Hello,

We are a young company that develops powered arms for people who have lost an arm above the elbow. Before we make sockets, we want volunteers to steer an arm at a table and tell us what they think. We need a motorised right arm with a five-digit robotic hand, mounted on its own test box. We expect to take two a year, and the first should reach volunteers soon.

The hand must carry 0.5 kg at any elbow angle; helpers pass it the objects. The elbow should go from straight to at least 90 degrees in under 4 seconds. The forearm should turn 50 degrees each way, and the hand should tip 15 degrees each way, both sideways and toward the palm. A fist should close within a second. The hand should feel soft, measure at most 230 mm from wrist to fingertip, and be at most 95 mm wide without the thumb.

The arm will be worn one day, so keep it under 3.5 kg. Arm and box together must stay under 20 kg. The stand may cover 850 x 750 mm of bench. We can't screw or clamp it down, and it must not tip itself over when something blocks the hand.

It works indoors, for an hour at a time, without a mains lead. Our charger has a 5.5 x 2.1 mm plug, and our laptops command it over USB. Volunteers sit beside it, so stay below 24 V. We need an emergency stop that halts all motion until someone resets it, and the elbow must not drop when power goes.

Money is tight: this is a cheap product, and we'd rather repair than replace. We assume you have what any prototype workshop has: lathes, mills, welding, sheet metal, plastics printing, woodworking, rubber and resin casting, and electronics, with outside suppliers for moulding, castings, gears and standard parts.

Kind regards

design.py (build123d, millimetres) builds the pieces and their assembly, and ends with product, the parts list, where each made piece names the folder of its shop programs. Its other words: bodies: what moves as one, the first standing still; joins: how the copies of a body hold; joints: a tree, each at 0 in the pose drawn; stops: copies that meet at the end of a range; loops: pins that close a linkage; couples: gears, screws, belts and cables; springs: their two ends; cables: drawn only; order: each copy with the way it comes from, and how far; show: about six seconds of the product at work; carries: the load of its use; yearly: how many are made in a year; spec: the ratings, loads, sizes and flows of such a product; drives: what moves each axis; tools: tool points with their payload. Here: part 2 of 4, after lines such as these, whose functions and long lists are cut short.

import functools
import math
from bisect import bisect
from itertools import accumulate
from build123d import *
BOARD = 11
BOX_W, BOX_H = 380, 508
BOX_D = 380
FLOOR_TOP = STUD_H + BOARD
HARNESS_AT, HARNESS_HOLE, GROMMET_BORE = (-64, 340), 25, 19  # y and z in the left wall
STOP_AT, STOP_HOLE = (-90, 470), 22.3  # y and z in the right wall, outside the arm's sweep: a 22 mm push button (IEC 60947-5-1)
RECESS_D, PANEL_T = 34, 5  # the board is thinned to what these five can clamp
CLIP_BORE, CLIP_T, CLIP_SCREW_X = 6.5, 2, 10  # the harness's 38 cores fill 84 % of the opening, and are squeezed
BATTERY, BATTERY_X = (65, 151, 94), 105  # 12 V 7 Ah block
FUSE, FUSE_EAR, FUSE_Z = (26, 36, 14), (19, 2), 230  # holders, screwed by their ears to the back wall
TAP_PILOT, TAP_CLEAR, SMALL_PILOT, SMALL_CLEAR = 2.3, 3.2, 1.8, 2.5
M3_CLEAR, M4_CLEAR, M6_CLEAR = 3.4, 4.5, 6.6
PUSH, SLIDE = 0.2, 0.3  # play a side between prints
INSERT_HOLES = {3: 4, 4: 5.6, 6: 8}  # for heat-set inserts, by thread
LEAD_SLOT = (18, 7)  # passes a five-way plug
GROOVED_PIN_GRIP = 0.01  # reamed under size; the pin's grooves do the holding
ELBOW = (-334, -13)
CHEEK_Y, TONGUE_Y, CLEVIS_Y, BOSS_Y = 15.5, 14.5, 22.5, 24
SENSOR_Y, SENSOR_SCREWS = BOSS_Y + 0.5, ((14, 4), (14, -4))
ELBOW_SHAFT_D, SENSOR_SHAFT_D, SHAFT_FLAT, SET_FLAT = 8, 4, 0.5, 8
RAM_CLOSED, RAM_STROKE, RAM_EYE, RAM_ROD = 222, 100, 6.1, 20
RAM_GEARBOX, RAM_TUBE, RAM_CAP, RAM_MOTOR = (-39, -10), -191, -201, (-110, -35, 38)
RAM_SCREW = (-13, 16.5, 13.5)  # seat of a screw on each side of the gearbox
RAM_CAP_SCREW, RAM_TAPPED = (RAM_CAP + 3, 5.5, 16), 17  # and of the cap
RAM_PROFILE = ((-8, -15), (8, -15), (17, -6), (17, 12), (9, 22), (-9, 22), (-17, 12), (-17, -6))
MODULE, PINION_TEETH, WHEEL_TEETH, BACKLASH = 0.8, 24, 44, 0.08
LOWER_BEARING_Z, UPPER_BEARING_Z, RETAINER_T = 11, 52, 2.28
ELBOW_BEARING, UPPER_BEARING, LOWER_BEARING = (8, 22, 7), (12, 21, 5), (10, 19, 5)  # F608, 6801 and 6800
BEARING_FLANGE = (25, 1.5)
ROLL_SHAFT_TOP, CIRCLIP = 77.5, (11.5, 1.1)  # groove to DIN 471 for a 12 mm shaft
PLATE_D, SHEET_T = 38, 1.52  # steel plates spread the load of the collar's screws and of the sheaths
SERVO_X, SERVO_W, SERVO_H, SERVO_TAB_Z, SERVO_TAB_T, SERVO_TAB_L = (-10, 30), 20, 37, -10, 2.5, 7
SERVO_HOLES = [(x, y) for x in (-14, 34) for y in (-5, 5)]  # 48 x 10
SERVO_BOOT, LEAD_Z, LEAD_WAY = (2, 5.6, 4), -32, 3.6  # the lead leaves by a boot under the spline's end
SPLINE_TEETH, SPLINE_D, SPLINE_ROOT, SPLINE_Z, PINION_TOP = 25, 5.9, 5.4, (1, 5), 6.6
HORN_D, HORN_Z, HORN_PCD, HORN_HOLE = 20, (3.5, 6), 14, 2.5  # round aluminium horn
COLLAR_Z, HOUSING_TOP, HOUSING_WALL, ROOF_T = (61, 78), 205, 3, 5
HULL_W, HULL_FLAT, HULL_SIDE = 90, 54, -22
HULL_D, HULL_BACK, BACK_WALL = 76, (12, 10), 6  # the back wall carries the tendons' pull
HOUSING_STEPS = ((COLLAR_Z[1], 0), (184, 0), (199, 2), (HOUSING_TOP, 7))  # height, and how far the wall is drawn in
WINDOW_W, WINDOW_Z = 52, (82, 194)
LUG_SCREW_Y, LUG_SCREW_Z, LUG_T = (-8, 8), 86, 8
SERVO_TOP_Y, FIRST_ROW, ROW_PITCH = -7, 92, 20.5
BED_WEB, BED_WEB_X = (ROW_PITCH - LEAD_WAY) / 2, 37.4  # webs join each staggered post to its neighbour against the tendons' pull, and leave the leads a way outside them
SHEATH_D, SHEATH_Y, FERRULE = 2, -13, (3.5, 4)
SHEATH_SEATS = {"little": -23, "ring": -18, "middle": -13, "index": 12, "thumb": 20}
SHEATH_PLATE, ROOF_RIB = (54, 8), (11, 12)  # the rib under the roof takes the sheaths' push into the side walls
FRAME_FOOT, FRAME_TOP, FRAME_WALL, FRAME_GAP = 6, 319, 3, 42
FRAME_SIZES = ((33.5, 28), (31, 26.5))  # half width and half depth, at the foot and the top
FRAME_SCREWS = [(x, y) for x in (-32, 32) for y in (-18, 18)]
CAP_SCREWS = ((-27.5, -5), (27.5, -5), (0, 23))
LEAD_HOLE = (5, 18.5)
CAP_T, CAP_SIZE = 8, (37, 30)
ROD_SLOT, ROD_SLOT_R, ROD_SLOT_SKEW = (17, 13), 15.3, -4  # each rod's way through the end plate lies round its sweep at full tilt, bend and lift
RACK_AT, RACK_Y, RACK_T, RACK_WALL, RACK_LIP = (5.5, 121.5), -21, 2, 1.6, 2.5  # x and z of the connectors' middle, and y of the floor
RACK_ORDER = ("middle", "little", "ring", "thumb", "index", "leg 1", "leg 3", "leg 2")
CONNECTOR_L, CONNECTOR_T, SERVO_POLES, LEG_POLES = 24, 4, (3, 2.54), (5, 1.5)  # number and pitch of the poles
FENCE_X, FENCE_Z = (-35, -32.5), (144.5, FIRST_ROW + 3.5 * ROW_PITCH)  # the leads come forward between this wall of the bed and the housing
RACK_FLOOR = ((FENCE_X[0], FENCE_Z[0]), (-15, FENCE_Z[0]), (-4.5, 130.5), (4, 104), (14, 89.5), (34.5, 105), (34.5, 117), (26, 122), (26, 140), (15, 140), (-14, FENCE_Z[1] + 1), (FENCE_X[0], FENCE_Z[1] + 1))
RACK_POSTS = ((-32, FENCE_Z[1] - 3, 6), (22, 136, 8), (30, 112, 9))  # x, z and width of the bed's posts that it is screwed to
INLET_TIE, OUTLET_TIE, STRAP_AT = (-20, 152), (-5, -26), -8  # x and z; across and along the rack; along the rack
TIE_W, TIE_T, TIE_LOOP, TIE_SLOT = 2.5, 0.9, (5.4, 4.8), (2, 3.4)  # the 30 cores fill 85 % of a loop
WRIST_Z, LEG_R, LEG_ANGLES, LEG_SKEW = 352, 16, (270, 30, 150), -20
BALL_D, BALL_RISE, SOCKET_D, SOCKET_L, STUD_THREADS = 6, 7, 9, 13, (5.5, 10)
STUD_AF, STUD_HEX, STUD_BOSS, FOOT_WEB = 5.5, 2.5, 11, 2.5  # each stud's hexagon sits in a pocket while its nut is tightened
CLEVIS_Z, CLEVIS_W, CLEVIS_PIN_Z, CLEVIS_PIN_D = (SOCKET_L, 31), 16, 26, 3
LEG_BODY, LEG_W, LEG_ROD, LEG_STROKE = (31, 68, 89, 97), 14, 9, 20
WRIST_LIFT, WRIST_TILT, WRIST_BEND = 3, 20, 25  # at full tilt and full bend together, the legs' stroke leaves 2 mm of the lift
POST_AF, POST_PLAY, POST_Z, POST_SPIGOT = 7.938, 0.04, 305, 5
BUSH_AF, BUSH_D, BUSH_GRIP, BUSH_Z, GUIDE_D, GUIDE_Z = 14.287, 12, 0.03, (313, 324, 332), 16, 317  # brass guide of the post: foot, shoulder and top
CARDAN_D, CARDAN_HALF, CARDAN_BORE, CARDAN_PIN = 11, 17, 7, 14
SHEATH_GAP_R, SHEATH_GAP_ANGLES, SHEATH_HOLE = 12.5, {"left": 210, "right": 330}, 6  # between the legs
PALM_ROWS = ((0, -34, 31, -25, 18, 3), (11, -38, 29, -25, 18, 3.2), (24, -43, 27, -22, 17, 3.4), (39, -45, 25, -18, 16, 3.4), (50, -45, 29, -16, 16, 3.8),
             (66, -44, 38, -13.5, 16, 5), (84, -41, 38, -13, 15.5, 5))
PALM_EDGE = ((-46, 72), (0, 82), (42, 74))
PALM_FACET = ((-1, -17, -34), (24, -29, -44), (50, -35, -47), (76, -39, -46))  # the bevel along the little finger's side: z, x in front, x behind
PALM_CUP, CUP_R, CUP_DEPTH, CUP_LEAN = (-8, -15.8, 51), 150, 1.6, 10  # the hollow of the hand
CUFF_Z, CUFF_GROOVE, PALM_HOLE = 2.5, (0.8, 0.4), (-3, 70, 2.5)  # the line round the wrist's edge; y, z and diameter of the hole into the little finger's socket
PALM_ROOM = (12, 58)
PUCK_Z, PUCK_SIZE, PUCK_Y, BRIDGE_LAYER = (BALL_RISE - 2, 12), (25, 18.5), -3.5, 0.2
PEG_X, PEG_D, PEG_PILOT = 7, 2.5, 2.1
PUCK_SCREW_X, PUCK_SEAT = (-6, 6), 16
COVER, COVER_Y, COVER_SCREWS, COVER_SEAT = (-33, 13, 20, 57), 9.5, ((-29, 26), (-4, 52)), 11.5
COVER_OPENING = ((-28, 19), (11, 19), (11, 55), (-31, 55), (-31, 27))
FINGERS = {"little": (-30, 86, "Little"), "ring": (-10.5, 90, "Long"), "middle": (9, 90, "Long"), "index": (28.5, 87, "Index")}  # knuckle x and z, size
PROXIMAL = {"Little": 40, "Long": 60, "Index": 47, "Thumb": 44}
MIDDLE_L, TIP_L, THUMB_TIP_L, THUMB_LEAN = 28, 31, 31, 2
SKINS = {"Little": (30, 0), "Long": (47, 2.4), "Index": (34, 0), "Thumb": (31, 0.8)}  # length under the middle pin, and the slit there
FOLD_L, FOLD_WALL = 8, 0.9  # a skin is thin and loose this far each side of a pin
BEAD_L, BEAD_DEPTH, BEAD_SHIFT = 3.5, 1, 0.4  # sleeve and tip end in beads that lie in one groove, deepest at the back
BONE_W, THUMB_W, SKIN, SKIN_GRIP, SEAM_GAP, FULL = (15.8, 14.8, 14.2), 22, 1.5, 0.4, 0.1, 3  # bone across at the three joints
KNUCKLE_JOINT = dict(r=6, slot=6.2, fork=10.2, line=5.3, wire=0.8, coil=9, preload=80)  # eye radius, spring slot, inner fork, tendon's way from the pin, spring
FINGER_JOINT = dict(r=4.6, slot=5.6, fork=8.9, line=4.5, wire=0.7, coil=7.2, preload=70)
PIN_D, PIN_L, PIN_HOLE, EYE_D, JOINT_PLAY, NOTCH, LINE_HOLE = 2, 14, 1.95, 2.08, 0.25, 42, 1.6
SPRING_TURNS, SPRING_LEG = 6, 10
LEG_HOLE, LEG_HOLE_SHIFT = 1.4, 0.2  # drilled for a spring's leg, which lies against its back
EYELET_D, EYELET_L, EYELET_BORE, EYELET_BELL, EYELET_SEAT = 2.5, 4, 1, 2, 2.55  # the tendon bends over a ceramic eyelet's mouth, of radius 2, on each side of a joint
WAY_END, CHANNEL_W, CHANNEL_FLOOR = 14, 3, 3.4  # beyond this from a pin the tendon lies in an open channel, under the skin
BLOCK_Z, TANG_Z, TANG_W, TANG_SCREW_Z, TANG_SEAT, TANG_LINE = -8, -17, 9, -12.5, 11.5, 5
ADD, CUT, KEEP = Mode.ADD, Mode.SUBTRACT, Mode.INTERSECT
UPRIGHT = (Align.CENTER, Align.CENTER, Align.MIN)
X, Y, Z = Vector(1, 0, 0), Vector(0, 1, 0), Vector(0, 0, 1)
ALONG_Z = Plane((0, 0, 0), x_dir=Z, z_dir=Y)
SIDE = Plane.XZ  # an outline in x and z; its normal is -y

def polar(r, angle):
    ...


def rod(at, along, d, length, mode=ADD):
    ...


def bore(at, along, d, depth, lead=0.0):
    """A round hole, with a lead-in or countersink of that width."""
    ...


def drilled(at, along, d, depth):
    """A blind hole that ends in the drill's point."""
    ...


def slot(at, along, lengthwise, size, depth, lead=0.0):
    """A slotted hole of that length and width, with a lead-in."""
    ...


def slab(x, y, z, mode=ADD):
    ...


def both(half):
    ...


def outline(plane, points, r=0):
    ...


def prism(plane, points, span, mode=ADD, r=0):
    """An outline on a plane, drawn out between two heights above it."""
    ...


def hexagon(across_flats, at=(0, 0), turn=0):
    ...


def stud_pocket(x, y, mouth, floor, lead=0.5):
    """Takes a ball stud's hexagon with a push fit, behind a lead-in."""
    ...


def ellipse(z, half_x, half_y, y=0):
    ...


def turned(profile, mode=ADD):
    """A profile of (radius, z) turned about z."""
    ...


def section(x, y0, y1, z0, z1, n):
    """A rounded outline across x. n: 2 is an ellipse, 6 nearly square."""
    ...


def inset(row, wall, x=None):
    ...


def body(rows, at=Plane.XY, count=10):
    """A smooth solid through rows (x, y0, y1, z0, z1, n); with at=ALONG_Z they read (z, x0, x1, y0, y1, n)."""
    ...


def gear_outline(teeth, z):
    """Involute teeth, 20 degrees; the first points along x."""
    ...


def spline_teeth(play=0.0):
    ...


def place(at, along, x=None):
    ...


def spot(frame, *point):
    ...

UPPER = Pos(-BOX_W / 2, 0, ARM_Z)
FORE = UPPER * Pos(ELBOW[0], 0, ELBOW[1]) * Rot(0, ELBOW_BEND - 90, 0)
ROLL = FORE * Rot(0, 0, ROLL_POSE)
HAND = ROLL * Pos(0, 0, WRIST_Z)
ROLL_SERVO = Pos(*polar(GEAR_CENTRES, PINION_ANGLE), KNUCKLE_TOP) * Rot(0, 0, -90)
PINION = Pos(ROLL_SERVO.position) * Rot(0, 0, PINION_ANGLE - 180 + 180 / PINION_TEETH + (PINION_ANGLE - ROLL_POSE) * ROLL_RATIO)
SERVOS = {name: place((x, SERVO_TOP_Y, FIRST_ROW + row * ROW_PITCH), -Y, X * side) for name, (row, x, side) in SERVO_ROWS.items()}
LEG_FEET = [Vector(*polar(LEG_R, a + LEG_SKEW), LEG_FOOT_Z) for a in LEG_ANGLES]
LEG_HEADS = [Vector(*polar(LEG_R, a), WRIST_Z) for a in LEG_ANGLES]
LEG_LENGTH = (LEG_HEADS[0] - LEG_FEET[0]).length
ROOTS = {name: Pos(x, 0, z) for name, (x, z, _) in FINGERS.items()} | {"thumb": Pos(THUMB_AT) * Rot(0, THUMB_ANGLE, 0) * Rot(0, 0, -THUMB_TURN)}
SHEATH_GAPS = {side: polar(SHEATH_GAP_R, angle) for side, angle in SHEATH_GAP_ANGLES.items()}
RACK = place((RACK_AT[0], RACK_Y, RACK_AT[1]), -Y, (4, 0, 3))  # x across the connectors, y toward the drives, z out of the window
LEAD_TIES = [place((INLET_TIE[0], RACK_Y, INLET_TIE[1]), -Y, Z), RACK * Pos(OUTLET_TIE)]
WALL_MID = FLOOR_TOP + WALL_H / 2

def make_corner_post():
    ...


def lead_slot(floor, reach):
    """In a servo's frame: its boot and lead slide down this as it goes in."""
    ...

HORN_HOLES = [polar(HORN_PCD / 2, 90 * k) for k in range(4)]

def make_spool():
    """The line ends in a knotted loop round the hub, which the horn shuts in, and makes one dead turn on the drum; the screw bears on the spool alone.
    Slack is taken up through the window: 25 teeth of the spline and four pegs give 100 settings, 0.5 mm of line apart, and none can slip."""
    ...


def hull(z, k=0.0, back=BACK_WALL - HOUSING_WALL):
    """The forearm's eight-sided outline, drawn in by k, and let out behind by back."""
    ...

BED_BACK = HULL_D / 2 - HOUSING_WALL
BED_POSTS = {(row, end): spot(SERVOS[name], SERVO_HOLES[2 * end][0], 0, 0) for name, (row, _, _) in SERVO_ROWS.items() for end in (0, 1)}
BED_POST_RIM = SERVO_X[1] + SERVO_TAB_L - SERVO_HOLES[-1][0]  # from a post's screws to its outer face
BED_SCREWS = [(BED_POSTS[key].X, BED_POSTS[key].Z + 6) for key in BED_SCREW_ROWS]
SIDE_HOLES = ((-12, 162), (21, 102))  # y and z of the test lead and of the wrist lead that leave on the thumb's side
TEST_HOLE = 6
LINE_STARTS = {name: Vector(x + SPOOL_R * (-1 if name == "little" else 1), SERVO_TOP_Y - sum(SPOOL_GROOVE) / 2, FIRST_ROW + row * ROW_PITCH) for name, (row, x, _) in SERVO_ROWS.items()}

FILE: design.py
def make_servo_housing():
    roof = HOUSING_TOP - ROOF_T
    with BuildPart() as part:
        loft([hull(z, k) for z, k in HOUSING_STEPS], ruled=True)
        loft([hull(z, k + HOUSING_WALL, 0) for z, k in (*HOUSING_STEPS[:2], (roof, 3))], ruled=True, mode=CUT)
        half, (low, high) = WINDOW_W / 2, WINDOW_Z
        prism(SIDE, [(-half, low), (half, low), (half, high - 3), (half - 3, high), (3 - half, high), (-half, high - 3)], (25, 45), CUT)
        width, depth = ROOF_RIB
        reach = HULL_W / 2 - HOUSING_WALL
        prism(SIDE, [(-reach, roof - depth), (reach, roof - depth), (reach - 2, roof + 1), (2 - reach, roof + 1)], (-SHEATH_Y - width / 2, -SHEATH_Y + width / 2))
        for x, y in FRAME_SCREWS:
            rod((x, y, roof - 5), Z, 10, 6)
            bore((x, y, HOUSING_TOP), -Z, INSERT_HOLES[3], 8, 0.3)
        slot((0, SHEATH_Y, HOUSING_TOP), -Z, X, [size + 2 * PUSH for size in SHEATH_PLATE], SHEET_T)
        for name, x in SHEATH_SEATS.items():
            seat = Vector(x, SHEATH_Y, HOUSING_TOP - SHEET_T)
            toward = (LINE_STARTS[name] - seat).normalized()
            bore(seat - toward, toward, LINE_HOLE + 0.8, ROOF_T + depth + 1)
        slot((*LEAD_HOLE, HOUSING_TOP), -Z, X, LEAD_SLOT, ROOF_T)
        for y in LUG_SCREW_Y:
            bore((-HULL_W, y, LUG_SCREW_Z), X, M3_CLEAR, 2 * HULL_W)
        for x, z in BED_SCREWS:
            bore((x, BED_BACK, z), Y, M3_CLEAR, BACK_WALL)
        bore((HULL_W / 2, *SIDE_HOLES[0]), -X, TEST_HOLE, HOUSING_WALL)
        slot((HULL_W / 2, *SIDE_HOLES[1]), -X, Z, LEAD_SLOT, HOUSING_WALL + 1)
    return part.part


def make_sheath_plate():
    with BuildPart() as part:
        with BuildSketch():
            SlotOverall(*SHEATH_PLATE)
            with Locations(*((x, 0) for x in SHEATH_SEATS.values())):
                Circle(LINE_HOLE / 2 + 0.2, mode=CUT)
        extrude(amount=SHEET_T)
    return part.part


def make_servo_bed():
    floor, seat, tabs = SERVO_TOP_Y + SERVO_H + 0.5, RACK_Y + RACK_T, SERVO_TOP_Y - SERVO_TAB_Z
    with BuildPart() as part:
        for frame in SERVOS.values():
            with Locations(frame):
                slab((SERVO_X[0] - SERVO_TAB_L, SERVO_X[1] + SERVO_TAB_L), both(ROW_PITCH / 2), (SERVO_TOP_Y - BED_BACK, SERVO_TAB_Z))
        for side in (-1, 1):  # of two neighbouring posts, the inner one is let out to the other
            faces = [max(side * BED_POSTS[row, end].X for end in (0, 1)) + BED_POST_RIM for row in range(len(SERVOS))]
            for row, (lower, upper) in enumerate(zip(faces, faces[1:])):
                z = FIRST_ROW + (row + 0.5) * ROW_PITCH
                slab((side * min(lower, upper), side * min(max(lower, upper), BED_WEB_X)), (tabs, BED_BACK), (z, z + math.copysign(BED_WEB, lower - upper)))
        slab(FENCE_X, (seat, BED_BACK), FENCE_Z)
        slab((FENCE_X[0], BED_POSTS[3, 1].X), (tabs, BED_BACK), FENCE_Z)
        for x, z, width in RACK_POSTS:  # each on the right has a web to the nearest servo's post
            slab((x - width / 2, x + width / 2), (seat, BED_BACK), (z - width / 2, z + width / 2))
            if x > 0:
                slab((BED_POSTS[round((z - FIRST_ROW) / ROW_PITCH), 1].X, x), (tabs, BED_BACK), (z - width / 2, z + width / 2))
            bore((x, seat, z), Y, TAP_PILOT, 9, 0.3)
        for frame in SERVOS.values():
            with Locations(frame):
                slab((SERVO_X[0] - SLIDE, SERVO_X[1] + SLIDE), both(ROW_PITCH / 2), (SERVO_TOP_Y - floor, 0), CUT)
                lead_slot(SERVO_TOP_Y - floor, SERVO_TAB_L)
                for x, y in SERVO_HOLES:
                    bore((x, y, SERVO_TAB_Z), -Z, TAP_PILOT, 9)
        for side in (-1, 1):  # clears the housing's back corners
            prism(Plane.XY, [(side * 30, BED_BACK), (side * 43, BED_BACK - 10), (side * 43, BED_BACK)], (70, 200), CUT)
        x, roof, z = spot(SERVOS["little"], SERVO_X[0] - SERVO_TAB_L, 0, LEAD_Z + 7)  # this post stands at the wall, so its lead leaves sideways
        prism(Plane.XY, [(x, floor), (x, roof - LEAD_WAY), (x + LEAD_WAY, roof), (x + LEAD_WAY, floor)], (z - ROW_PITCH / 2, z), CUT)
        for x, z in BED_SCREWS:
            bore((x, BED_BACK, z), -Y, TAP_PILOT, 11)
    return part.part


def connector_width(poles):
    return poles[0] * poles[1] + 2


RACK_POCKET = (len(RACK_ORDER) * CONNECTOR_T / 2 + PUSH, CONNECTOR_L / 2 + PUSH)  # half width and half length


def make_lead_rack():
    """The connectors stand on edge between two walls and two lips, under a tie. Two more ties grip all leads, before and behind them."""
    across, along = RACK_POCKET
    with BuildPart() as part:
        prism(SIDE, RACK_FLOOR, (-RACK_Y - RACK_T, -RACK_Y), r=1.5)
        with Locations(RACK):
            slab(both(across + RACK_WALL), both(along + RACK_WALL), (-RACK_T, connector_width(LEG_POLES)))
            slab(both(across), both(along + RACK_WALL), (RACK_LIP, 20), CUT)
            slab(both(across), both(along), (0, 20), CUT)
        top = -RACK_Y + connector_width(LEG_POLES)
        chamfer([edge for edge in part.edges() if abs(edge.center().Y + top) < 0.01 and abs(abs(spot(RACK.inverse(), *edge.center()).X) - across) < 0.01], 0.5)
        for frame in LEAD_TIES:
            with Locations(frame):
                for side in (-1, 1):
                    slab((side * TIE_LOOP[0] / 2, side * (TIE_LOOP[0] / 2 + TIE_SLOT[0])), both(TIE_SLOT[1] / 2), (-RACK_T, 0), CUT)
        with Locations(RACK * Pos(across + RACK_WALL, STRAP_AT)):  # a notch for the connectors' tie
            slab((0, 2 * TIE_SLOT[0]), both(TIE_SLOT[1] / 2), (-RACK_T, 0), CUT)
        for x, z, _ in RACK_POSTS:
            bore((x, RACK_Y, z), Y, TAP_CLEAR, RACK_T)
    return part.part


def make_wrist_frame():
    z0, z1 = HOUSING_TOP, HOUSING_TOP + FRAME_FOOT
    with BuildPart() as part:
        loft([ellipse(z1, *FRAME_SIZES[0]), ellipse(FRAME_TOP, *FRAME_SIZES[1])])
        loft([ellipse(z, a - FRAME_WALL, b - FRAME_WALL) for z, (a, b) in zip((z1, FRAME_TOP), FRAME_SIZES)], mode=CUT)
        slab(both(FRAME_GAP / 2), (-40, 0), (z1, FRAME_TOP), CUT)
        fillet([edge for edge in part.edges().sort_by(Axis.Y) if edge.bounding_box().size.Z > 1][:2], 1)
        for x, y in CAP_SCREWS:  # ribs for the end plate's screws
            with Locations((x, y, FRAME_TOP - 40)):
                Cone(2.5, 3.8, 28, align=UPRIGHT)
            rod((x, y, FRAME_TOP - 12), Z, 7.6, 12)
            bore((x, y, FRAME_TOP), -Z, TAP_PILOT, 11)
        with BuildSketch(Plane.XY.offset(z0)):
            Ellipse(FRAME_SIZES[0][0] + 1, FRAME_SIZES[0][1] + 1)
            RectangleRounded(2 * FRAME_SCREWS[-1][0] + 8, 2 * FRAME_SCREWS[-1][1] + 8, 4)
        extrude(amount=FRAME_FOOT)
        for x, y in FRAME_SCREWS:
            bore((x, y, z0), Z, M3_CLEAR, FRAME_FOOT)
            bore((x, y, z1 - 2.5), Z, 6, 2.5)
        for x, y, _ in LEG_FEET:
            rod((x, y, z1), Z, STUD_BOSS, STUD_HEX)
            stud_pocket(x, y, z1 + STUD_HEX, z1)
            bore((x, y, z1), -Z, M3_CLEAR, FRAME_FOOT, 0.3)
            bore((x, y, z0), Z, 9, FRAME_FOOT - FOOT_WEB)
        for x in SHEATH_SEATS.values():
            bore((x, SHEATH_Y, z0), Z, FERRULE[0] + 2 * PUSH, FRAME_FOOT)
        slot((*LEAD_HOLE, z0), Z, X, LEAD_SLOT, FRAME_FOOT)
        bore((-40, FRAME_HOLE_Y, FRAME_HOLE_Z[0]), X, TEST_HOLE, 14)
        for z in FRAME_HOLE_Z[1:]:  # a wrist lead loops outside, from a notch in the rim to a slot
            slot((-40, FRAME_HOLE_Y, z), X, Z, (LEAD_SLOT[0], 5), 14)
    return part.part


FRAME_HOLE_Y, FRAME_HOLE_Z = 7, (226, 243, FRAME_TOP - 1)


def make_end_plate():
    z0, z1 = FRAME_TOP, FRAME_TOP + CAP_T
    a, b = CAP_SIZE
    with BuildPart() as part:
        loft([ellipse(z0, a, b), ellipse(z0 + 3, a, b), ellipse(z1, a - 5, b - 3)], ruled=True)
        rod((0, 0, GUIDE_Z), Z, GUIDE_D, z0 - GUIDE_Z)  # seat of the post's bush
        prism(Plane.XY, hexagon(BUSH_AF + PUSH), (BUSH_Z[1], z1), CUT)
        bore((0, 0, BUSH_Z[1]), -Z, BUSH_D - BUSH_GRIP, BUSH_Z[1] - GUIDE_Z, 0.4)
        for angle in LEG_ANGLES:
            slot((*polar(ROD_SLOT_R, angle + ROD_SLOT_SKEW), z0), Z, polar(1, angle + ROD_SLOT_SKEW + 90), ROD_SLOT, CAP_T, 0.5)
        for x, y in SHEATH_GAPS.values():
            bore((x, y, z0), Z, SHEATH_HOLE, CAP_T, 0.5)
        for x, y in CAP_SCREWS:
            bore((x, y, z0), Z, TAP_CLEAR, CAP_T)
            bore((x, y, z0 + 4), Z, 6.2, CAP_T)
    return part.part


def make_leg_clevis():
    z0, z1 = CLEVIS_Z
    with BuildPart() as part:
        with BuildSketch(Plane.XY.offset(z0)):
            RectangleRounded(CLEVIS_W - 2, CLEVIS_W, 4)
        extrude(amount=z1 - z0)
        chamfer(part.faces().sort_by(Axis.Z)[0].edges(), 2)
        slab(both(4 + PUSH), both(3.3), (z0 + 4, z1), CUT)
        bore((0, 0, z0), Z, TAP_CLEAR, 4)
        bore((0, -CLEVIS_W / 2, CLEVIS_PIN_Z), Y, CLEVIS_PIN_D - GROOVED_PIN_GRIP, CLEVIS_W, 0.3)
    return part.part


STOP_PIN_Z = BUSH_Z[0] - WRIST_LIFT - PIN_D / 2
BUSH_CLIP_Z = GUIDE_Z - PUSH  # a circlip under the end plate takes the legs' push on the stop pin


def make_post_bush():
    z0, z1, z2 = BUSH_Z
    r, groove, low = BUSH_D / 2, CIRCLIP[0] / 2, BUSH_CLIP_Z - CIRCLIP[1]
    with BuildPart() as part:  # the shank is knurled above the groove
        turned([(0, z0), (r - 0.5, z0), (r, z0 + 0.5), (r, low), (groove, low), (groove, BUSH_CLIP_Z), (r, BUSH_CLIP_Z), (r, z1), (0, z1)])
        prism(Plane.XY, hexagon(BUSH_AF), (z1, z2))
        prism(Plane.XY, hexagon(POST_AF + POST_PLAY), (z0, z2), CUT)
    return part.part


def make_wrist_post():
    top = WRIST_Z - CARDAN_HALF
    with BuildPart() as part:
        prism(Plane.XY, hexagon(POST_AF), (POST_Z, top))
        turned([(0, top), (POST_SPIGOT / 2 - 0.02, top), (POST_SPIGOT / 2 - 0.02, top + CARDAN_BORE - 1), (POST_SPIGOT / 2 - 0.5, top + CARDAN_BORE - 0.5), (0, top + CARDAN_BORE - 0.5)])
        for z in (STOP_PIN_Z, WRIST_Z - CARDAN_PIN):  # drilled for spring pins
            bore((0, -5, z), Y, PIN_D, 10)
    return part.part


# ---- Hand
PUCK_MID = sum(PUCK_Z) / 2


def make_wrist_plate():
    z0, z1 = PUCK_Z
    with BuildPart() as part:
        extrude(ellipse(z0, *PUCK_SIZE, PUCK_Y), z1 - z0)
        for head in LEG_HEADS:
            rod((head.X, head.Y, z0), Z, STUD_BOSS, z1 - z0)
        rod((0, 0, z1), Z, CARDAN_D + 6, CARDAN_HALF + 2 - z1)
        bore((0, 0, z0), Z, CARDAN_D + 2 * PUSH, CARDAN_HALF - z0, 0.5)
        bore((-10, 0, CARDAN_PIN), X, PIN_D - GROOVED_PIN_GRIP, 20)
        for head in LEG_HEADS:
            stud_pocket(head.X, head.Y, z0, BALL_RISE)
            with Locations((head.X, head.Y, BALL_RISE)):  # a slot and a square, one layer each, let the pocket's roof bridge without support
                slab(both(M3_CLEAR / 2), both(STUD_AF / 2 + PUSH), (0, BRIDGE_LAYER), CUT)
                slab(both(M3_CLEAR / 2), both(M3_CLEAR / 2), (0, 2 * BRIDGE_LAYER), CUT)
            bore((head.X, head.Y, BALL_RISE), Z, M3_CLEAR, z1 - BALL_RISE)
        for x, y in SHEATH_GAPS.values():
            bore((x, y, z0), Z, SHEATH_HOLE, z1 - z0, 0.5)
        bore((PEG_X, PUCK_Y - PUCK_SIZE[1], PUCK_MID), Y, PEG_PILOT, 9)
        for x in PUCK_SCREW_X:
            bore((x, 20, PUCK_MID), -Y, SMALL_PILOT, 14)
    return part.part


@functools.cache
def palm_body():
    return body(PALM_ROWS, ALONG_Z, 14)


def cover_outline(play=0.0):
    x0, x1, z0, z1 = COVER
    return [(x0 - play, z0 - play), (x1 + play, z0 - play), (x1 + play, z1 + play), (x0 - play, z1 + play)]


def make_palm():
    low, high = PALM_ROOM
    half = BONE_W[0] / 2
    with BuildPart() as part:
        add(palm_body())
        with BuildSketch(SIDE):
            with BuildLine():
                ThreePointArc(*PALM_EDGE)
                Polyline(PALM_EDGE[2], (PALM_EDGE[2][0], 100), (PALM_EDGE[0][0], 100), PALM_EDGE[0])
            make_face()
        extrude(amount=30, both=True, mode=CUT)
        loft([outline(Plane.XY.offset(z), [(front, -26), (back, 6), (-60, 6), (-60, -26)]) for z, front, back in PALM_FACET], mode=CUT)
        with Locations(Pos(PALM_CUP) * Rot(-CUP_LEAN, 0, 0) * Pos(0, CUP_DEPTH - CUP_R, 0)):
            Sphere(CUP_R, mode=CUT)
        with BuildPart(mode=CUT):
            width, depth = CUFF_GROOVE
            slab(both(50), both(50), (CUFF_Z, CUFF_Z + width))
            add(body([inset(row, depth) for row in PALM_ROWS[:2]], ALONG_Z), mode=CUT)
        bore((-50, *PALM_HOLE[:2]), X, PALM_HOLE[2], 50 + FINGERS["little"][0])
        with Locations(ROOTS["thumb"]):  # the thumb's mound
            add(body(((TANG_Z - 1, -11, 11, -11, 11, 4), (BLOCK_Z, -9.5, 9.5, -10, 10, 4)), ALONG_Z))
        # hollow, seat of the wrist plate and of the cover
        with BuildPart(mode=CUT):
            add(body([(low - 1, -21, 21, -20, 12, 2.4), (24, -33, 15, -17, 12, 2.8), (39, -39, 17, -14, 10, 3), (high, -38, 24, -10, 8, 3.5)], ALONG_Z, 8))
            prism(SIDE, COVER_OPENING, (0, -COVER_Y - 1), r=3)
            (x0, z0), (x1, z1) = COVER_SCREWS  # the screws' posts, with webs to the wall
            prism(SIDE, [(-50, 13), (x0 + 3.5, 13), (x0 + 3.5, z0 + 3.5), (-50, z0 + 3.5)], both(30), CUT, 3)
            prism(SIDE, [(x1 - 3.5, z1 - 3.5), (x1 + 3.5, z1 - 3.5), (x1 + 3.5, high + 9), (x1 - 3.5, high + 9)], both(30), CUT, 3)
        extrude(ellipse(low - 2, PUCK_SIZE[0] - 2, PUCK_SIZE[1] - 2, PUCK_Y), 4, mode=CUT)
        slab((10, 17), (-10.5, 4.5), (20, 24), CUT)  # these open the thumb's socket to the hollow
        slab((10, 21), (-10, -4.5), (24, 28), CUT)
        extrude(ellipse(0, PUCK_SIZE[0] + PUSH, PUCK_SIZE[1] + PUSH, PUCK_Y), PUCK_Z[1], mode=CUT)
        loft([ellipse(0, PUCK_SIZE[0] + 1.2, PUCK_SIZE[1] + 1.2, PUCK_Y), ellipse(2, PUCK_SIZE[0], PUCK_SIZE[1], PUCK_Y)], mode=CUT)
        for head in LEG_HEADS:
            bore((head.X, head.Y, 0), Z, SOCKET_D + 3.5, PUCK_Z[0], 0.6)
            bore((head.X, head.Y, 0), Z, STUD_BOSS + 2 * PUSH, PUCK_Z[1])
            bore((head.X, head.Y, PUCK_Z[0]), Z, 8, BALL_RISE + STUD_THREADS[1] + 1 - PUCK_Z[0])
        prism(SIDE, cover_outline(PUSH), (-COVER_Y, -30), CUT, 6)
        for x, z in COVER_SCREWS:
            bore((x, COVER_Y, z), -Y, SMALL_PILOT, 9)
        bore((PEG_X, -30, PUCK_MID), Y, PEG_D + 2 * PUSH, 12)
        for x in PUCK_SCREW_X:
            bore((x, 10, PUCK_MID), Y, SMALL_CLEAR, 12)
            bore((x, PUCK_SEAT, PUCK_MID), Y, 4.8, 6)
        for name, frame in ROOTS.items():
            with Locations(frame):
                slab(both(half + SLIDE), (-30, half + SLIDE), (BLOCK_Z, 20), CUT)
                slab(both(TANG_W / 2 + PUSH / 2), both(half + PUSH / 2), (TANG_Z - (4 if name == "thumb" else 0.5), BLOCK_Z), CUT)
                bore((0, 0, TANG_SCREW_Z), Y, SMALL_CLEAR, 25)
                bore((0, TANG_SEAT, TANG_SCREW_Z), Y, 4.8, 15)
                bore((0, -TANG_LINE, TANG_Z + 1), (-0.4, 0, -1) if name == "index" else -Z, 5, 8 if name == "thumb" else 38)  # way for the sheath
    return part.part


def make_palm_cover():
    with BuildPart() as part:
        prism(SIDE, cover_outline(), (-COVER_Y, -30), r=6)
        add(palm_body(), mode=KEEP)
        for x, z in COVER_SCREWS:
            bore((x, COVER_Y, z), Y, SMALL_CLEAR, 12)
            bore((x, COVER_SEAT, z), Y, 4.8, 12)
    return part.part


def round_row(z, across, x=0, y=0):
    return z, x - across / 2, x + across / 2, y - across / 2, y + across / 2, FULL


def bead_row(z, grow=0.0):
    return round_row(z, sum(BONE_W[1:]) / 2 - 2 * BEAD_DEPTH + 2 * grow, y=-BEAD_SHIFT)


def taper(length, w0, w1, z0, z1):
    """The bone's body between z0 and z1: w0 across at its root pin, w1 at the next."""
    return body([round_row(z, w0 + (w1 - w0) * z / length) for z in (z0, z1)], ALONG_Z)


def spring_leg_x(joint):
    return SPRING_TURNS * (joint["wire"] + 0.05) / 2


def leg_hole_at(joint, out):
    return out * (spring_leg_x(joint) - LEG_HOLE_SHIFT), joint["coil"] / 2 - LEG_HOLE_SHIFT


def eyelet_z(joint):
    """How far from the pin an eyelet's mouth lies: its rim is flush with the notch, so that the line touches no nylon."""
    return (joint["line"] + EYELET_D / 2) / math.tan(math.radians(NOTCH))


def hinge_end(joint, z, out):
    """One half of a finger joint at z. out = 1: the far end, with the outer cheeks; -1: the root, with the inner fork."""
    r, far = joint["r"], 20
    slope = far * math.tan(math.radians(90 - NOTCH))
    with BuildSketch(Plane.YZ) as waste:  # the notch that lets it bend; the shoulder behind the pin stops it straight
        Polygon((0, z), (far, z), (far, z + out * far), (-far, z + out * far), (-far, z - out * slope), align=None)
        with Locations((0, z)):
            Circle(r, mode=CUT)
    extrude(waste.sketch, 12, both=True, mode=CUT)
    if out > 0:
        half = joint["fork"] / 2 + JOINT_PLAY
        bore((-half, 0, z), X, 2 * (r + JOINT_PLAY), 2 * half)
    else:
        bore((-joint["slot"] / 2, 0, z), X, 2 * (r + JOINT_PLAY), joint["slot"])
        for side in (-1, 1):
            bore((side * joint["fork"] / 2, 0, z), side * X, 2 * (r + JOINT_PLAY), 8)
    bore((-12, 0, z), X, PIN_HOLE if out > 0 else EYE_D, 24)
    drilled((*leg_hole_at(joint, out), z), -out * Z, LEG_HOLE, SPRING_LEG + 1)
    drilled((0, -joint["line"], z), -out * Z, EYELET_SEAT, eyelet_z(joint) + EYELET_L)
    bore((0, -joint["line"], z), -out * Z, LINE_HOLE, WAY_END + 1)


def make_knuckle_block():
    half = BONE_W[0] / 2
    with BuildPart() as part:
        with BuildSketch(Plane.XY.offset(BLOCK_Z)):
            RectangleRounded(2 * half, 2 * half, 2)
        extrude(amount=KNUCKLE_JOINT["r"] + 1 - BLOCK_Z)
        slab(both(TANG_W / 2), both(half), (TANG_Z, BLOCK_Z))
        chamfer(part.faces().sort_by(Axis.Z)[0].edges(), 0.5)
        hinge_end(KNUCKLE_JOINT, 0, 1)
        bore((0, -TANG_LINE, TANG_Z), Z, FERRULE[0] + 2 * PUSH, FERRULE[1])
        bore((0, half, TANG_SCREW_Z), -Y, SMALL_PILOT, 10)
    return part.part


def bone(length, w0, w1, root):
    with BuildPart() as part:
        add(taper(length, w0, w1, -7, length + 6))
        hinge_end(root, 0, -1)
        hinge_end(FINGER_JOINT, length, 1)
        if length > 2 * WAY_END:
            slot((0, -CHANNEL_FLOOR, length / 2), -Y, Z, (length - 2 * WAY_END + 1, CHANNEL_W), w0 / 2)
    return part.part


def make_proximal_bone(size):
    return bone(PROXIMAL[size], *BONE_W[:2], KNUCKLE_JOINT)


def make_middle_bone():
    middle = MIDDLE_L / 2
    with BuildPart() as part:
        add(bone(MIDDLE_L, *BONE_W[1:], FINGER_JOINT))
        with BuildPart(mode=CUT):  # groove for the skins' beads
            slab(both(10), both(10), (middle - BEAD_L, middle + BEAD_L))
            add(body([bead_row(0), bead_row(MIDDLE_L)], ALONG_Z), mode=CUT)
    return part.part


def dome_rows(end, across, x=0.0):
    """Rows that close a digit, that wide, in a dome at end."""
    rise = 0.6 * across
    return [(*round_row(end - rise + rise * s / math.sin(math.radians(82)), across * c, x)[:5], FULL - 0.9 * s) for c, s in (polar(1, a) for a in (0, 20, 40, 55, 70, 82))]

def tip_rows(thumb, grow=0.0):
    length, w = (THUMB_TIP_L, BONE_W[1]) if thumb else (TIP_L, BONE_W[2])
    return [round_row(-6, w + 0.1 + 2 * grow), round_row(0, w + 2 * grow), *dome_rows(length - SKIN + grow, w - 1 + 2 * grow)]


def tip_bone(thumb):
    with BuildPart() as part:
        add(body(tip_rows(thumb), ALONG_Z, 25))
        hinge_end(FINGER_JOINT, 0, -1)
        bore((0, -10, WAY_END), Y, 3.5, 7.5)  # the tendon's knot lies here
    return part.part


def make_tip_bone():
    return tip_bone(False)


def make_thumb_tip_bone():
    return tip_bone(True)


def skin_bodies(name):
    """Outside and core of the mould of a "sleeve", "tip" or "thumb"; the origin is on the pin that the skin bends round."""
    w0, w1, w2 = (w + 2 * SKIN for w in BONE_W)
    end, waist, tight = MIDDLE_L / 2 - SEAM_GAP / 2, (w1 + w2) / 2, 2 * (SKIN + SKIN_GRIP)

    def fold(across):
        return [round_row(z, across - 2 * FOLD_WALL) for z in both(FOLD_L)]

    def bead(side):
        return [round_row(side * (end - BEAD_L), waist - tight), *(bead_row(side * z, -SKIN_GRIP) for z in (end - BEAD_L + 0.5, end + 3))][::side]

    if name == "sleeve":
        start = -SKINS["Long"][0]
        outside = body([round_row(start, w0), round_row(-FOLD_L, w1 + 0.5), round_row(FOLD_L / 2, w1 + 0.5), round_row(end, waist)], ALONG_Z, 16)
        core = [round_row(start - 3, BONE_W[0] - 2 * SKIN_GRIP), round_row(-FOLD_L - 3, w1 + 0.2 - tight), *fold(w1 + 0.3), *bead(1)]
    elif name == "tip":
        outside = body([round_row(-end, waist), round_row(10, w2), *dome_rows(TIP_L, w2 - 0.6)], ALONG_Z, 22)
        core = [*bead(-1), *fold(w2), round_row(FOLD_L + 3, w2 - 0.5 - tight), *tip_rows(False, -SKIN_GRIP)[2:]]
    else:
        start = -SKINS["Thumb"][0]
        outside = body([round_row(start, w0 + 0.5), round_row(-12, THUMB_W), round_row(FOLD_L, THUMB_W), *dome_rows(THUMB_TIP_L + 1, THUMB_W - 1.5, THUMB_LEAN)], ALONG_Z, 30)
        core = [round_row(start - 3, w0 - tight), round_row(-FOLD_L - 4, w1 + 0.2 - tight), *fold(THUMB_W - 0.4), round_row(FOLD_L + 4, w1 - 0.5 - tight), *tip_rows(True, -SKIN_GRIP)[2:]]
    return outside, Solid.make_loft([ALONG_Z * section(*row) for row in core], ruled=True)


def skin_slit(size):
    """Outline in y and z of the slit on the palm's side."""
    half = SKINS[size][1] / 2
    return [(-3, -half), (-3, half), (-15, half + 0.2), (-15, -half - 0.2)] if half else None


def make_skin(size):
    outside, core = skin_bodies("thumb" if size == "Thumb" else "sleeve")
    with BuildPart() as part:
        add(outside)
        add(core, mode=CUT)
        slab(both(THUMB_W), both(THUMB_W), (-SKINS[size][0], -60), CUT)
        if skin_slit(size):
            prism(Plane.YZ, skin_slit(size), both(15), CUT)
    return part.part


def make_tip_skin():
    outside, core = skin_bodies("tip")
    with BuildPart() as part:
        add(outside)
        add(core, mode=CUT)
    return part.part


def make_return_spring(joint):
    wire, r, x = joint["wire"], joint["coil"] / 2, spring_leg_x(joint)
    with BuildPart() as part:
        rod((-x - wire / 2, 0, 0), X, 2 * r + wire, 2 * x + wire)
        bore((-x - wire, 0, 0), X, 2 * r - wire, 2 * x + 2 * wire)
        rod((x - 0.01, r - 0.01, 0), -Z, wire, SPRING_LEG)
        rod((0.01 - x, r - 0.01, 0), Z, wire, SPRING_LEG)
    return part.part


# ---- Bought parts
def socket_screw(d, length, head, height, key, dome=False):
    with BuildPart() as part:
        top = [(head / 2, 0.15 * height), (0.42 * head, 0.55 * height), (0.25 * head, height)] if dome else [(head / 2, 0.9 * height), (0.45 * head, height)]
        turned([(0, -length), (0.4 * d, -length), (d / 2, 0.1 * d - length), (d / 2, 0), (head / 2, 0), *top, (0, height)])
        prism(Plane.XY, hexagon(key), (0.45 * height, height), CUT)
    return part.part


def cap_screw(d, length):  # ISO 4762
    return socket_screw(d, length, {3: 5.5, 6: 10}[d], d, {3: 2.5, 6: 5}[d])


def shoulder_screw(length):  # ISO 7379, 6 mm shoulder
    with BuildPart() as part:
        add(socket_screw(6, length, 10, 4.5, 3))
        rod((0, 0, -length), -Z, 5, 9.5)
    return part.part


def button_screw(d, length):  # ISO 7380
    return socket_screw(d, length, 1.9 * d, 0.55 * d, {3: 2, 4: 2.5}[d], dome=True)


def flanged_screw(d, length):  # ISO 7380-2
    with BuildPart() as part:
        add(button_screw(d, length))
        rod((0, 0, 0), Z, 2.3 * d, 0.2 * d)
    return part.part


def cross_recess(size, top):
    slab(both(size / 2), both(size / 8), (top - size / 2.5, top), CUT)
    slab(both(size / 8), both(size / 2), (top - size / 2.5, top), CUT)


def tapping_screw(d, length):
    r, h = 0.95 * d, 0.83 * d
    with BuildPart() as part:
        turned([(0, -length), (0.1 * d, -length), (d / 2, 0.8 * d - length), (d / 2, 0), (r, 0), (r, 0.58 * h), (0.65 * r, h), (0, h)])
        cross_recess(d, h)
    return part.part


def wood_screw(d, length):
    with BuildPart() as part:
        turned([(0, -length), (0.15, -length), (d / 2, 1.2 * d - length), (d / 2, -d / 2), (d, 0), (0, 0)])
        cross_recess(d, 0)
    return part.part


def set_screw(d, length):  # ISO 4026
    with BuildPart() as part:
        turned([(0, -length), (0.38 * d, -length), (d / 2, 0.12 * d - length), (d / 2, 0), (0, 0)])
        prism(Plane.XY, hexagon(d / 2), (-d / 2, 0), CUT)
    return part.part


def ring(inside, outside, z0, z1):
    with BuildPart() as part:
        rod((0, 0, z0), Z, outside, z1 - z0)
        bore((0, 0, z0), Z, inside, z1 - z0)
    return part.part


def insert(d, length):
    return ring(d, INSERT_HOLES[d], -length, 0)


def bearing(bore_d, outside, width):
    """Inner and outer ring."""
    split = bore_d + 0.32 * (outside - bore_d)
    return ring(bore_d, split, 0, width), ring(split + 0.1, outside, 0, width)


def make_flanged_ring():
    with BuildPart() as part:
        add(bearing(*ELBOW_BEARING)[1])
        add(ring(ELBOW_BEARING[1] - 1, BEARING_FLANGE[0], 0, BEARING_FLANGE[1]))
    return part.part


def make_ferrule():
    d, length = FERRULE
    with BuildPart() as part:
        add(ring(1, d, 0, length))
        bore((0, 0, 1), Z, SHEATH_D + 0.1, length)
    return part.part


def make_eyelet():
    """Origin in the middle of one mouth; both flare to 45 degrees."""
    r, throat = EYELET_D / 2, EYELET_BORE / 2
    (sag, rise), (half_sag, half_rise) = ((EYELET_BELL - c, s) for c, s in (polar(EYELET_BELL, 45), polar(EYELET_BELL, 22.5)))
    with BuildPart() as part:
        with BuildSketch(Plane.XZ):
            with BuildLine():
                Polyline((throat + sag, 0), (r, 0), (r, EYELET_L), (throat + sag, EYELET_L))
                ThreePointArc((throat + sag, EYELET_L), (throat + half_sag, EYELET_L - rise + half_rise), (throat, EYELET_L - rise))
                Line((throat, EYELET_L - rise), (throat, rise))
                ThreePointArc((throat, rise), (throat + half_sag, rise - half_rise), (throat + sag, 0))
            make_face()
        revolve(axis=Axis.Z)
    return part.part


def make_rack_tie(width, height, crown):
    with BuildPart() as part:
        with BuildSketch(SIDE) as loop:
            with Locations((0, (height - RACK_T) / 2)):
                Rectangle(width, height + RACK_T)
            if crown:
                fillet(loop.vertices().sort_by(Axis.Y)[-2:], crown)
            inside = loop.face()
            offset(amount=TIE_T)
            add(inside, mode=CUT)
        extrude(amount=TIE_W / 2, both=True)
    return part.part


def make_charge_socket():
    with BuildPart() as part:
        turned([(0, -13), (3.25, -13), (3.25, -8), (4, -8), (4, 0), (5, 0), (5, 2), (0, 2)])
        bore((0, 0, 2), -Z, 5.6, 9)
        rod((0, 0, -7), Z, 2.1, 8)
    return part.part


def make_harness_clip():
    r = CLIP_BORE / 2
    with BuildPart() as part:
        slab(both(CLIP_SCREW_X + 5), both(5), (0, CLIP_T))
        for half, mode in ((r + CLIP_T, ADD), (r, CUT)):
            rod((0, -5, r), Y, 2 * half, 10, mode)
            slab(both(half), both(5), (0, r), mode)
        slab(both(CLIP_BORE), both(6), (-CLIP_BORE, 0), CUT)
        for x in both(CLIP_SCREW_X):
            bore((x, 0, 0), Z, TAP_CLEAR, CLIP_T)
    return part.part


def make_fuse_holder():
    with BuildPart() as part:
        Box(*FUSE, align=UPRIGHT)
        fillet(part.edges().filter_by(Axis.Z), 4)
        slab((-FUSE_EAR[0] - 5, 0), both(5), (0, FUSE_EAR[1]))
        bore((-FUSE_EAR[0], 0, 0), Z, TAP_CLEAR, FUSE_EAR[1])
    return part.part


def nut(d, across_flats, height, collar=0.0):
    with BuildPart() as part:
        prism(Plane.XY, hexagon(across_flats), (0, height))
        if collar:
            rod((0, 0, height), Z, 0.9 * across_flats, collar)
        bore((0, 0, 0), Z, d, height + collar)
    return part.part


def dowel(d, length):
    with BuildPart() as part:
        rod((0, 0, 0), Z, d, length)
        chamfer(part.edges().filter_by(GeomType.CIRCLE), 0.1 * d)
    return part.part


def make_circlip():  # DIN 471, 12 x 1
    with BuildPart() as part:
        rod((0, 0, -1), Z, 14.5, 1)
        bore((0, 0, -1), Z, CIRCLIP[0], 1)
        slab((0, 10), both(1), (-1, 0), CUT)
    return part.part


def make_servo_case():
    with BuildPart() as part:
        slab(SERVO_X, both(SERVO_W / 2), (-SERVO_H, 0))
        fillet(part.edges().filter_by(Axis.Z), 1.5)
        slab((SERVO_X[0] - SERVO_TAB_L, SERVO_X[1] + SERVO_TAB_L), both(9), (SERVO_TAB_Z, SERVO_TAB_Z + SERVO_TAB_T))
        rod((0, 0, 0), Z, 12, 0.7)
        out, width, height = SERVO_BOOT
        slab((SERVO_X[0] - out, 0), both(width / 2), (LEAD_Z - height / 2, LEAD_Z + height / 2))
        for x, y in SERVO_HOLES:
            bore((x, y, SERVO_TAB_Z), Z, 4.2, SERVO_TAB_T)
        bore((0, 0, -8), Z, 5.1, 9)
        bore((0, 0, -8), Z, 8.1, 2.1)
    return part.part


def make_servo_output():
    with BuildPart() as part:
        prism(Plane.XY, spline_teeth(), SPLINE_Z)
        rod((0, 0, -7.95), Z, 5, 9)
        rod((0, 0, -7.95), Z, 8, 2)
        bore((0, 0, SPLINE_Z[1]), -Z, 3, 6)
    return part.part


def spline_socket(top):
    prism(Plane.XY, spline_teeth(0.02), SPLINE_Z, CUT)  # 25T servo spline
    bore((0, 0, SPLINE_Z[1]), Z, TAP_CLEAR, top - SPLINE_Z[1])


def make_servo_horn():
    z0, z1 = HORN_Z
    with BuildPart() as part:
        turned([(0, SPLINE_Z[0]), (4.5, SPLINE_Z[0]), (4.5, z0), (HORN_D / 2, z0), (HORN_D / 2, z1), (0, z1)])
        spline_socket(z1)
        for x, y in HORN_HOLES:
            bore((x, y, z0), Z, HORN_HOLE, z1 - z0)
    return part.part


def make_roll_pinion():
    with BuildPart() as part:
        extrude(gear_outline(PINION_TEETH, SPLINE_Z[0]), PINION_TOP - SPLINE_Z[0], dir=Z)
        spline_socket(PINION_TOP)
    return part.part


def make_elbow_actuator():
    back, front = RAM_GEARBOX[1], RAM_GEARBOX[0]
    motor_end, motor_z, motor_d = RAM_MOTOR
    with BuildPart() as part:
        prism(Plane.YZ, RAM_PROFILE, (RAM_TUBE, front), r=3)
        prism(Plane.YZ, [(-20, -55), (20, -55), (20, 10), (11, 22.5), (-11, 22.5), (-20, 10)], (front, back), r=4)
        seat, screw_y, screw_z = RAM_SCREW
        for y in both(screw_y):  # a rib for each screw of the cover
            rod((front, y, screw_z), X, 7, seat - front)
            bore((seat, y, screw_z), X, 7, back - seat)
            bore((seat, y, screw_z), -X, 3, RAM_TAPPED)
        for y in both(RAM_CAP_SCREW[1]):
            bore((RAM_TUBE, y, RAM_CAP_SCREW[2]), X, 3, RAM_TAPPED)
        with BuildPart(mode=CUT):  # joints of tube, gearbox and cover
            for x in (front, front + 5):
                slab((x, x + 0.8), both(25), (5, 30))
            prism(Plane.YZ, RAM_PROFILE, (front, back), CUT, 3)
        rod((front, 0, motor_z), -X, motor_d, front - motor_end)
        slab((back, 9), both(9), both(9))
        bore((0, -9, 0), Y, RAM_EYE, 18)
        for x in (front - 3, RAM_TUBE + 10):
            with Locations((x, 0, 20)):
                Sphere(3.5)
        bore((RAM_TUBE, 0, 0), X, RAM_ROD + 0.1, 20)
        bore((RAM_TUBE + 20, 0, 0), X, RAM_ROD + 3.1, RAM_STROKE + 10)
    return part.part


def make_actuator_cap():
    with BuildPart() as part:
        prism(Plane.YZ, RAM_PROFILE, (RAM_CAP, RAM_TUBE), r=3)
        chamfer(part.faces().sort_by(Axis.X)[0].edges(), 1)
        bore((RAM_CAP, 0, 0), X, RAM_ROD + 0.1, RAM_TUBE - RAM_CAP)
        seat, screw_y, screw_z = RAM_CAP_SCREW
        for y in both(screw_y):
            bore((seat, y, screw_z), -X, 6, seat - RAM_CAP)
            bore((seat, y, screw_z), X, TAP_CLEAR, RAM_TUBE - seat)
    return part.part


def make_actuator_rod():
    nut_x = RAM_CLOSED + RAM_STROKE + RAM_TUBE + 20  # from the eye
    with BuildPart() as part:
        rod((-9, 0, 0), X, RAM_ROD, nut_x + 9)
        chamfer(part.faces().sort_by(Axis.X)[0].edges(), 1)
        rod((nut_x, 0, 0), X, RAM_ROD + 3, 10)
        bore((0, -RAM_ROD, 0), Y, RAM_EYE, 2 * RAM_ROD)
    return part.part


def make_angle_sensor():
    with BuildPart() as part:
        slab((-8, 18), both(8), (0, 1.6))
        slab(both(6), both(6), (1.6, 4))
        bore((0, 0, 0), Z, 7.1, 4)
        bore((0, 0, 1.5), Z, 9.1, 1.1)
        for x, y in SENSOR_SCREWS:
            bore((x, y, 0), Z, SMALL_CLEAR, 2)
    return part.part


def make_sensor_rotor():
    with BuildPart() as part:
        rod((0, 0, 0.2), Z, 7, 3.6)
        rod((0, 0, 1.55), Z, 9, 1)
        with BuildSketch():
            Circle(SENSOR_SHAFT_D / 2 + 0.02)
            with Locations((SENSOR_SHAFT_D - SHAFT_FLAT + 0.02, 0)):
                Rectangle(SENSOR_SHAFT_D, SENSOR_SHAFT_D, mode=CUT)
        extrude(amount=4, mode=CUT)
    return part.part


LEG_NUT_Z = 62  # where the nut inside a wrist actuator stands at mid stroke


def make_wrist_actuator():
    z0, z1, z2, z3 = LEG_BODY
    with BuildPart() as part:
        with BuildSketch(Plane.XY.offset(z0)):
            RectangleRounded(LEG_W, LEG_W, 2)
        extrude(amount=z1 - z0)
        rod((0, 0, z1), Z, LEG_W + 1, z2 - z1)
        bore((-LEG_W / 2 - 0.5, 0, z2 - 4), X, 2.5, 1.2)  # a sunk screw in the motor's can
        with BuildSketch(Plane.XY.offset(z2)):
            RectangleRounded(LEG_W - 1, LEG_W - 1, 3)
        extrude(amount=z3 - z2)
        slab(both(4), both(3.1), (CLEVIS_PIN_Z - 4, z0))
        bore((0, -4, CLEVIS_PIN_Z), Y, 3.05, 8)
        bore((0, 0, LEG_NUT_Z), Z, LEG_ROD + 0.1, z3)
        bore((0, 0, LEG_NUT_Z - LEG_STROKE / 2), Z, LEG_ROD + 2.1, LEG_STROKE + 4)
    return part.part


def make_wrist_rod():
    top = LEG_LENGTH - SOCKET_L
    with BuildPart() as part:
        rod((0, 0, LEG_NUT_Z), Z, LEG_ROD + 2, 4)
        rod((0, 0, LEG_NUT_Z), Z, LEG_ROD, top - LEG_NUT_Z)
        rod((0, 0, top), Z, 3, 6)
    return part.part


def make_ball_stud(thread):
    """Origin at the ball's centre; the thread points to -z."""
    with BuildPart() as part:
        Sphere(BALL_D / 2)
        rod((0, 0, -BALL_RISE), Z, 2.4, BALL_RISE)
        prism(Plane.XY, hexagon(STUD_AF), (-BALL_RISE, STUD_HEX - BALL_RISE))
        rod((0, 0, -BALL_RISE), -Z, 3, thread)
    return part.part


def make_ball_socket():
    with BuildPart() as part:
        turned([(0, -1), (3.8, -1), (SOCKET_D / 2, 0.5), (SOCKET_D / 2, SOCKET_L), (0, SOCKET_L)])
        Sphere(BALL_D / 2 + 0.03, mode=CUT)
        bore((0, 0, SOCKET_L), -Z, 3, 8)
    return part.part


def make_cardan_yoke():
    """Origin at the cross; the hub points to -z and the eyes lie on y."""
    with BuildPart() as part:
        rod((0, 0, -CARDAN_HALF), Z, CARDAN_D, CARDAN_HALF + 2)
        slab(both(6), both(2.8), (-6, 3), CUT)
        for side in (-1, 1):
            prism(SIDE, [(side * 1, 2.1), (side * 1.9, 0.8), (side * 1.9, -3), (side * 6, -7), (side * 6, 2.1)], both(6), CUT)
        bore((0, -6, 0), Y, 2.05, 12)
        bore((0, 0, -CARDAN_HALF), Z, POST_SPIGOT, CARDAN_BORE)
        bore((0, -6, -CARDAN_PIN), Y, PIN_D, 12)
    return part.part


def make_cardan_cross():
    with BuildPart() as part:
        Box(5.5, 5.5, 3.5)
        rod((0, -5, 0), Y, 2, 10)
        rod((-5, 0, 0), X, 2, 10)
    return part.part


def make_battery():
    with BuildPart() as part:
        Box(*BATTERY, align=UPRIGHT)
        fillet(part.edges().filter_by(Axis.Z), 3)
        for x in both(22):
            slab((x - 3.2, x + 3.2), (60, 66), (BATTERY[2], BATTERY[2] + 6))  # 6.3 mm tabs
    return part.part


def panel_part(thread, behind, *front):
    """A part for a round panel hole; front: (diameter, length) of each step. Origin on the floor of its recess."""
    with BuildPart() as part:
        rod((0, 0, 0), -Z, thread, behind)
        z = 0
        for d, length in front:
            rod((0, 0, z), Z, d, length)
            z += length
        fillet(part.faces().sort_by(Axis.Z)[-1].edges(), min(front[-1]) / 3)
    return part.part


def make_contact_block():
    with BuildPart() as part:
        prism(Plane.XY, hexagon(28), (0, 6))
        slab(both(15), both(12), (6, 40))
        bore((0, 0, 0), Z, 22, 12)
    return part.part


def make_grommet():
    r = HARNESS_HOLE / 2
    with BuildPart() as part:
        turned([(GROMMET_BORE / 2, 2), (r + 3, 2), (r + 3, 0), (r, 0), (r, -BOARD), (r + 3, -BOARD), (r + 3, -BOARD - 2), (GROMMET_BORE / 2, -BOARD - 2)])
    return part.part


def make_lead_plug():
    with BuildPart() as part:
        slab(both(2.5), both(1.3), (0, 14))
        for x in both(1.27):
            slab((x - 0.5, x + 0.5), both(0.5), (10, 14), CUT)
    return part.part


def make_connector(poles):
    half, length = connector_width(poles) / 2, CONNECTOR_L / 2
    with BuildPart() as part:
        slab(both(half), both(CONNECTOR_T / 2), (-4, length))
        slab(both(half - 1), both(1.3), (-length, -4))
        slab((half - 3, half - 2), (1.3, CONNECTOR_T / 2), (-length, -4))  # key
    return part.part


# ---- Where the copies stand
DIGITS = [*FINGERS, "thumb"]
SIZE = {name: size for name, (_, _, size) in FINGERS.items()} | {"thumb": "Thumb"}
BASES = {name: HAND * frame for name, frame in ROOTS.items()}
MIDS = {name: BASES[name] * Pos(0, 0, PROXIMAL[SIZE[name]]) for name in DIGITS}
ENDS = {name: MIDS[name] * Pos(0, 0, MIDDLE_L) for name in FINGERS}
LONG = [name for name in FINGERS if SIZE[name] == "Long"]
ALL_SERVOS = [ROLL * SERVOS[name] for name in DIGITS] + [FORE * ROLL_SERVO]
ALL_OUTPUTS = ALL_SERVOS[:-1] + [FORE * PINION]
PIN_FRAMES = [*BASES.values(), *MIDS.values(), *ENDS.values()]
FLIP = Rot(180, 0, 0)
FERRULES = [ROLL * Pos(SHEATH_SEATS[name], SHEATH_Y, HOUSING_TOP) for name in DIGITS] + [at * Pos(0, -TANG_LINE, TANG_Z + FERRULE[1]) * FLIP for at in BASES.values()]
WALLS = {"front": place((0, BOARD - BOX_D / 2, WALL_MID), -Y, X), "back": place((0, BOX_D / 2 - BOARD, WALL_MID), Y, -X),
         "left": place((BOARD - BOX_W / 2, 0, WALL_MID), -X, -Y), "right": place((BOX_W / 2 - BOARD, 0, WALL_MID), X, Y)}
ELBOW_SHAFT = FORE * place((0, 0, 0), Y, -Z)
SENSOR = UPPER * place((ELBOW[0], SENSOR_Y, ELBOW[1]), Y, X)
ELBOW_BEARINGS = [UPPER * place((ELBOW[0], side * CHEEK_Y, ELBOW[1]), side * Y) for side in (-1, 1)]
ROLL_SEATS = [FORE * Pos(0, 0, z) for z in (UPPER_BEARING_Z, LOWER_BEARING_Z)]
LUG_SPOTS = [(side, y) for side in (-1, 1) for y in LUG_SCREW_Y]
SPARE_PLUGS = [ROLL * place((-46, 7, 238), (-14, 0, 8), (8, 0, 14)), ROLL * place((51, -12, 151), (8, 0, -12), (12, 0, 8))]
LEG_NAMES = ("leg 1", "leg 2", "leg 3")
# The forearm's eight leads plug into the harness in the rack
CONNECTORS = {name: RACK * place(((k + 0.5 - len(RACK_ORDER) / 2) * CONNECTOR_T, 0, connector_width(LEG_POLES if name in LEG_NAMES else SERVO_POLES) / 2), -Y, Z) for k, name in enumerate(RACK_ORDER)}
# Each joint has an eyelet in the bone before its pin and one in the bone beyond
EYELETS = [at * side * Pos(0, way_y * sizes["line"], eyelet_z(sizes)) for k, at in enumerate(PIN_FRAMES) for sizes in [KNUCKLE_JOINT if k < len(DIGITS) else FINGER_JOINT] for side, way_y in ((FLIP, 1), (Pos(), -1))]
STOP = WALLS["right"] * Pos(STOP_AT[0], STOP_AT[1] - WALL_MID)
SLEEVE_D, SLEEVE_L, SLEEVE_GAP = (4.9, 6), {"Short": 33, "Long": 54}, 1.2
SHORT, LONGER, TWO = ("Short",), ("Long",), ("Long", "Short")
SPLICES = {  # heat-shrink over the splices: sleeves end to end, start in the upper arm's frame, direction, body
    "upper 1": (SHORT, (-294, -50, 61), (21, -2, -28), "knuckle"), "lower 1": (SHORT, (-289, -42, 61), (27, -1, -24), "knuckle"), "lower 2": (SHORT, (-257, -43, 32), (19, 0, -29), "knuckle"),
    "upper 2": (LONGER, (-199, -47, -14), (64, -2, -12), "frame"), "left 2": (LONGER, (-195, -49, -48), (46, -2, -12), "frame"),
    "left 1": (TWO, (-373, -57, 53), (87, -1, -36), "knuckle"), "lower 3": (TWO, (-215, -41, -28), (83, -4, -25), "frame")}
SLEEVES = {size: [(UPPER * place(at, along) * Pos(0, 0, sizes.index(size) * (SLEEVE_L["Long"] + SLEEVE_GAP)), part) for sizes, at, along, part in SPLICES.values() if size in sizes] for size in SLEEVE_L}


TIE_BORE = 8.4
TIES = [UPPER * place(at, (23, -1, 6), (1, 23, 0)) for at in ((-96, -52, -42), (-73, -53, -36))]
BATTERY_TABS = [Vector(BATTERY_X + x, 63, FLOOR_TOP + BATTERY[2] + 6) for x in both(22)]
INNER_Y = BOX_D / 2 - BOARD


def back_wall(at, z=0.0):
    return place((at[0], INNER_Y + z, at[1]), Y, X)


if __name__ == "__main__":
    post, tab_screw, servo_case, servo_output, spool = make_corner_post(), cap_screw(3, 12), make_servo_case(), make_servo_output(), make_spool()
    wood_40, tapping_9, tapping_16, small_9 = wood_screw(4, 40), tapping_screw(2.9, 9.5), tapping_screw(2.9, 16), tapping_screw(2.2, 9.5)
    insert_3, button_10 = insert(3, 6), button_screw(3, 10)
    elbow_rings, upper_rings, lower_rings = bearing(*ELBOW_BEARING), bearing(*UPPER_BEARING), bearing(*LOWER_BEARING)
    switch, fuse_holder, circlip = panel_part(19, PANEL_T + 20, (22, 2), (15, 3)), make_fuse_holder(), make_circlip()
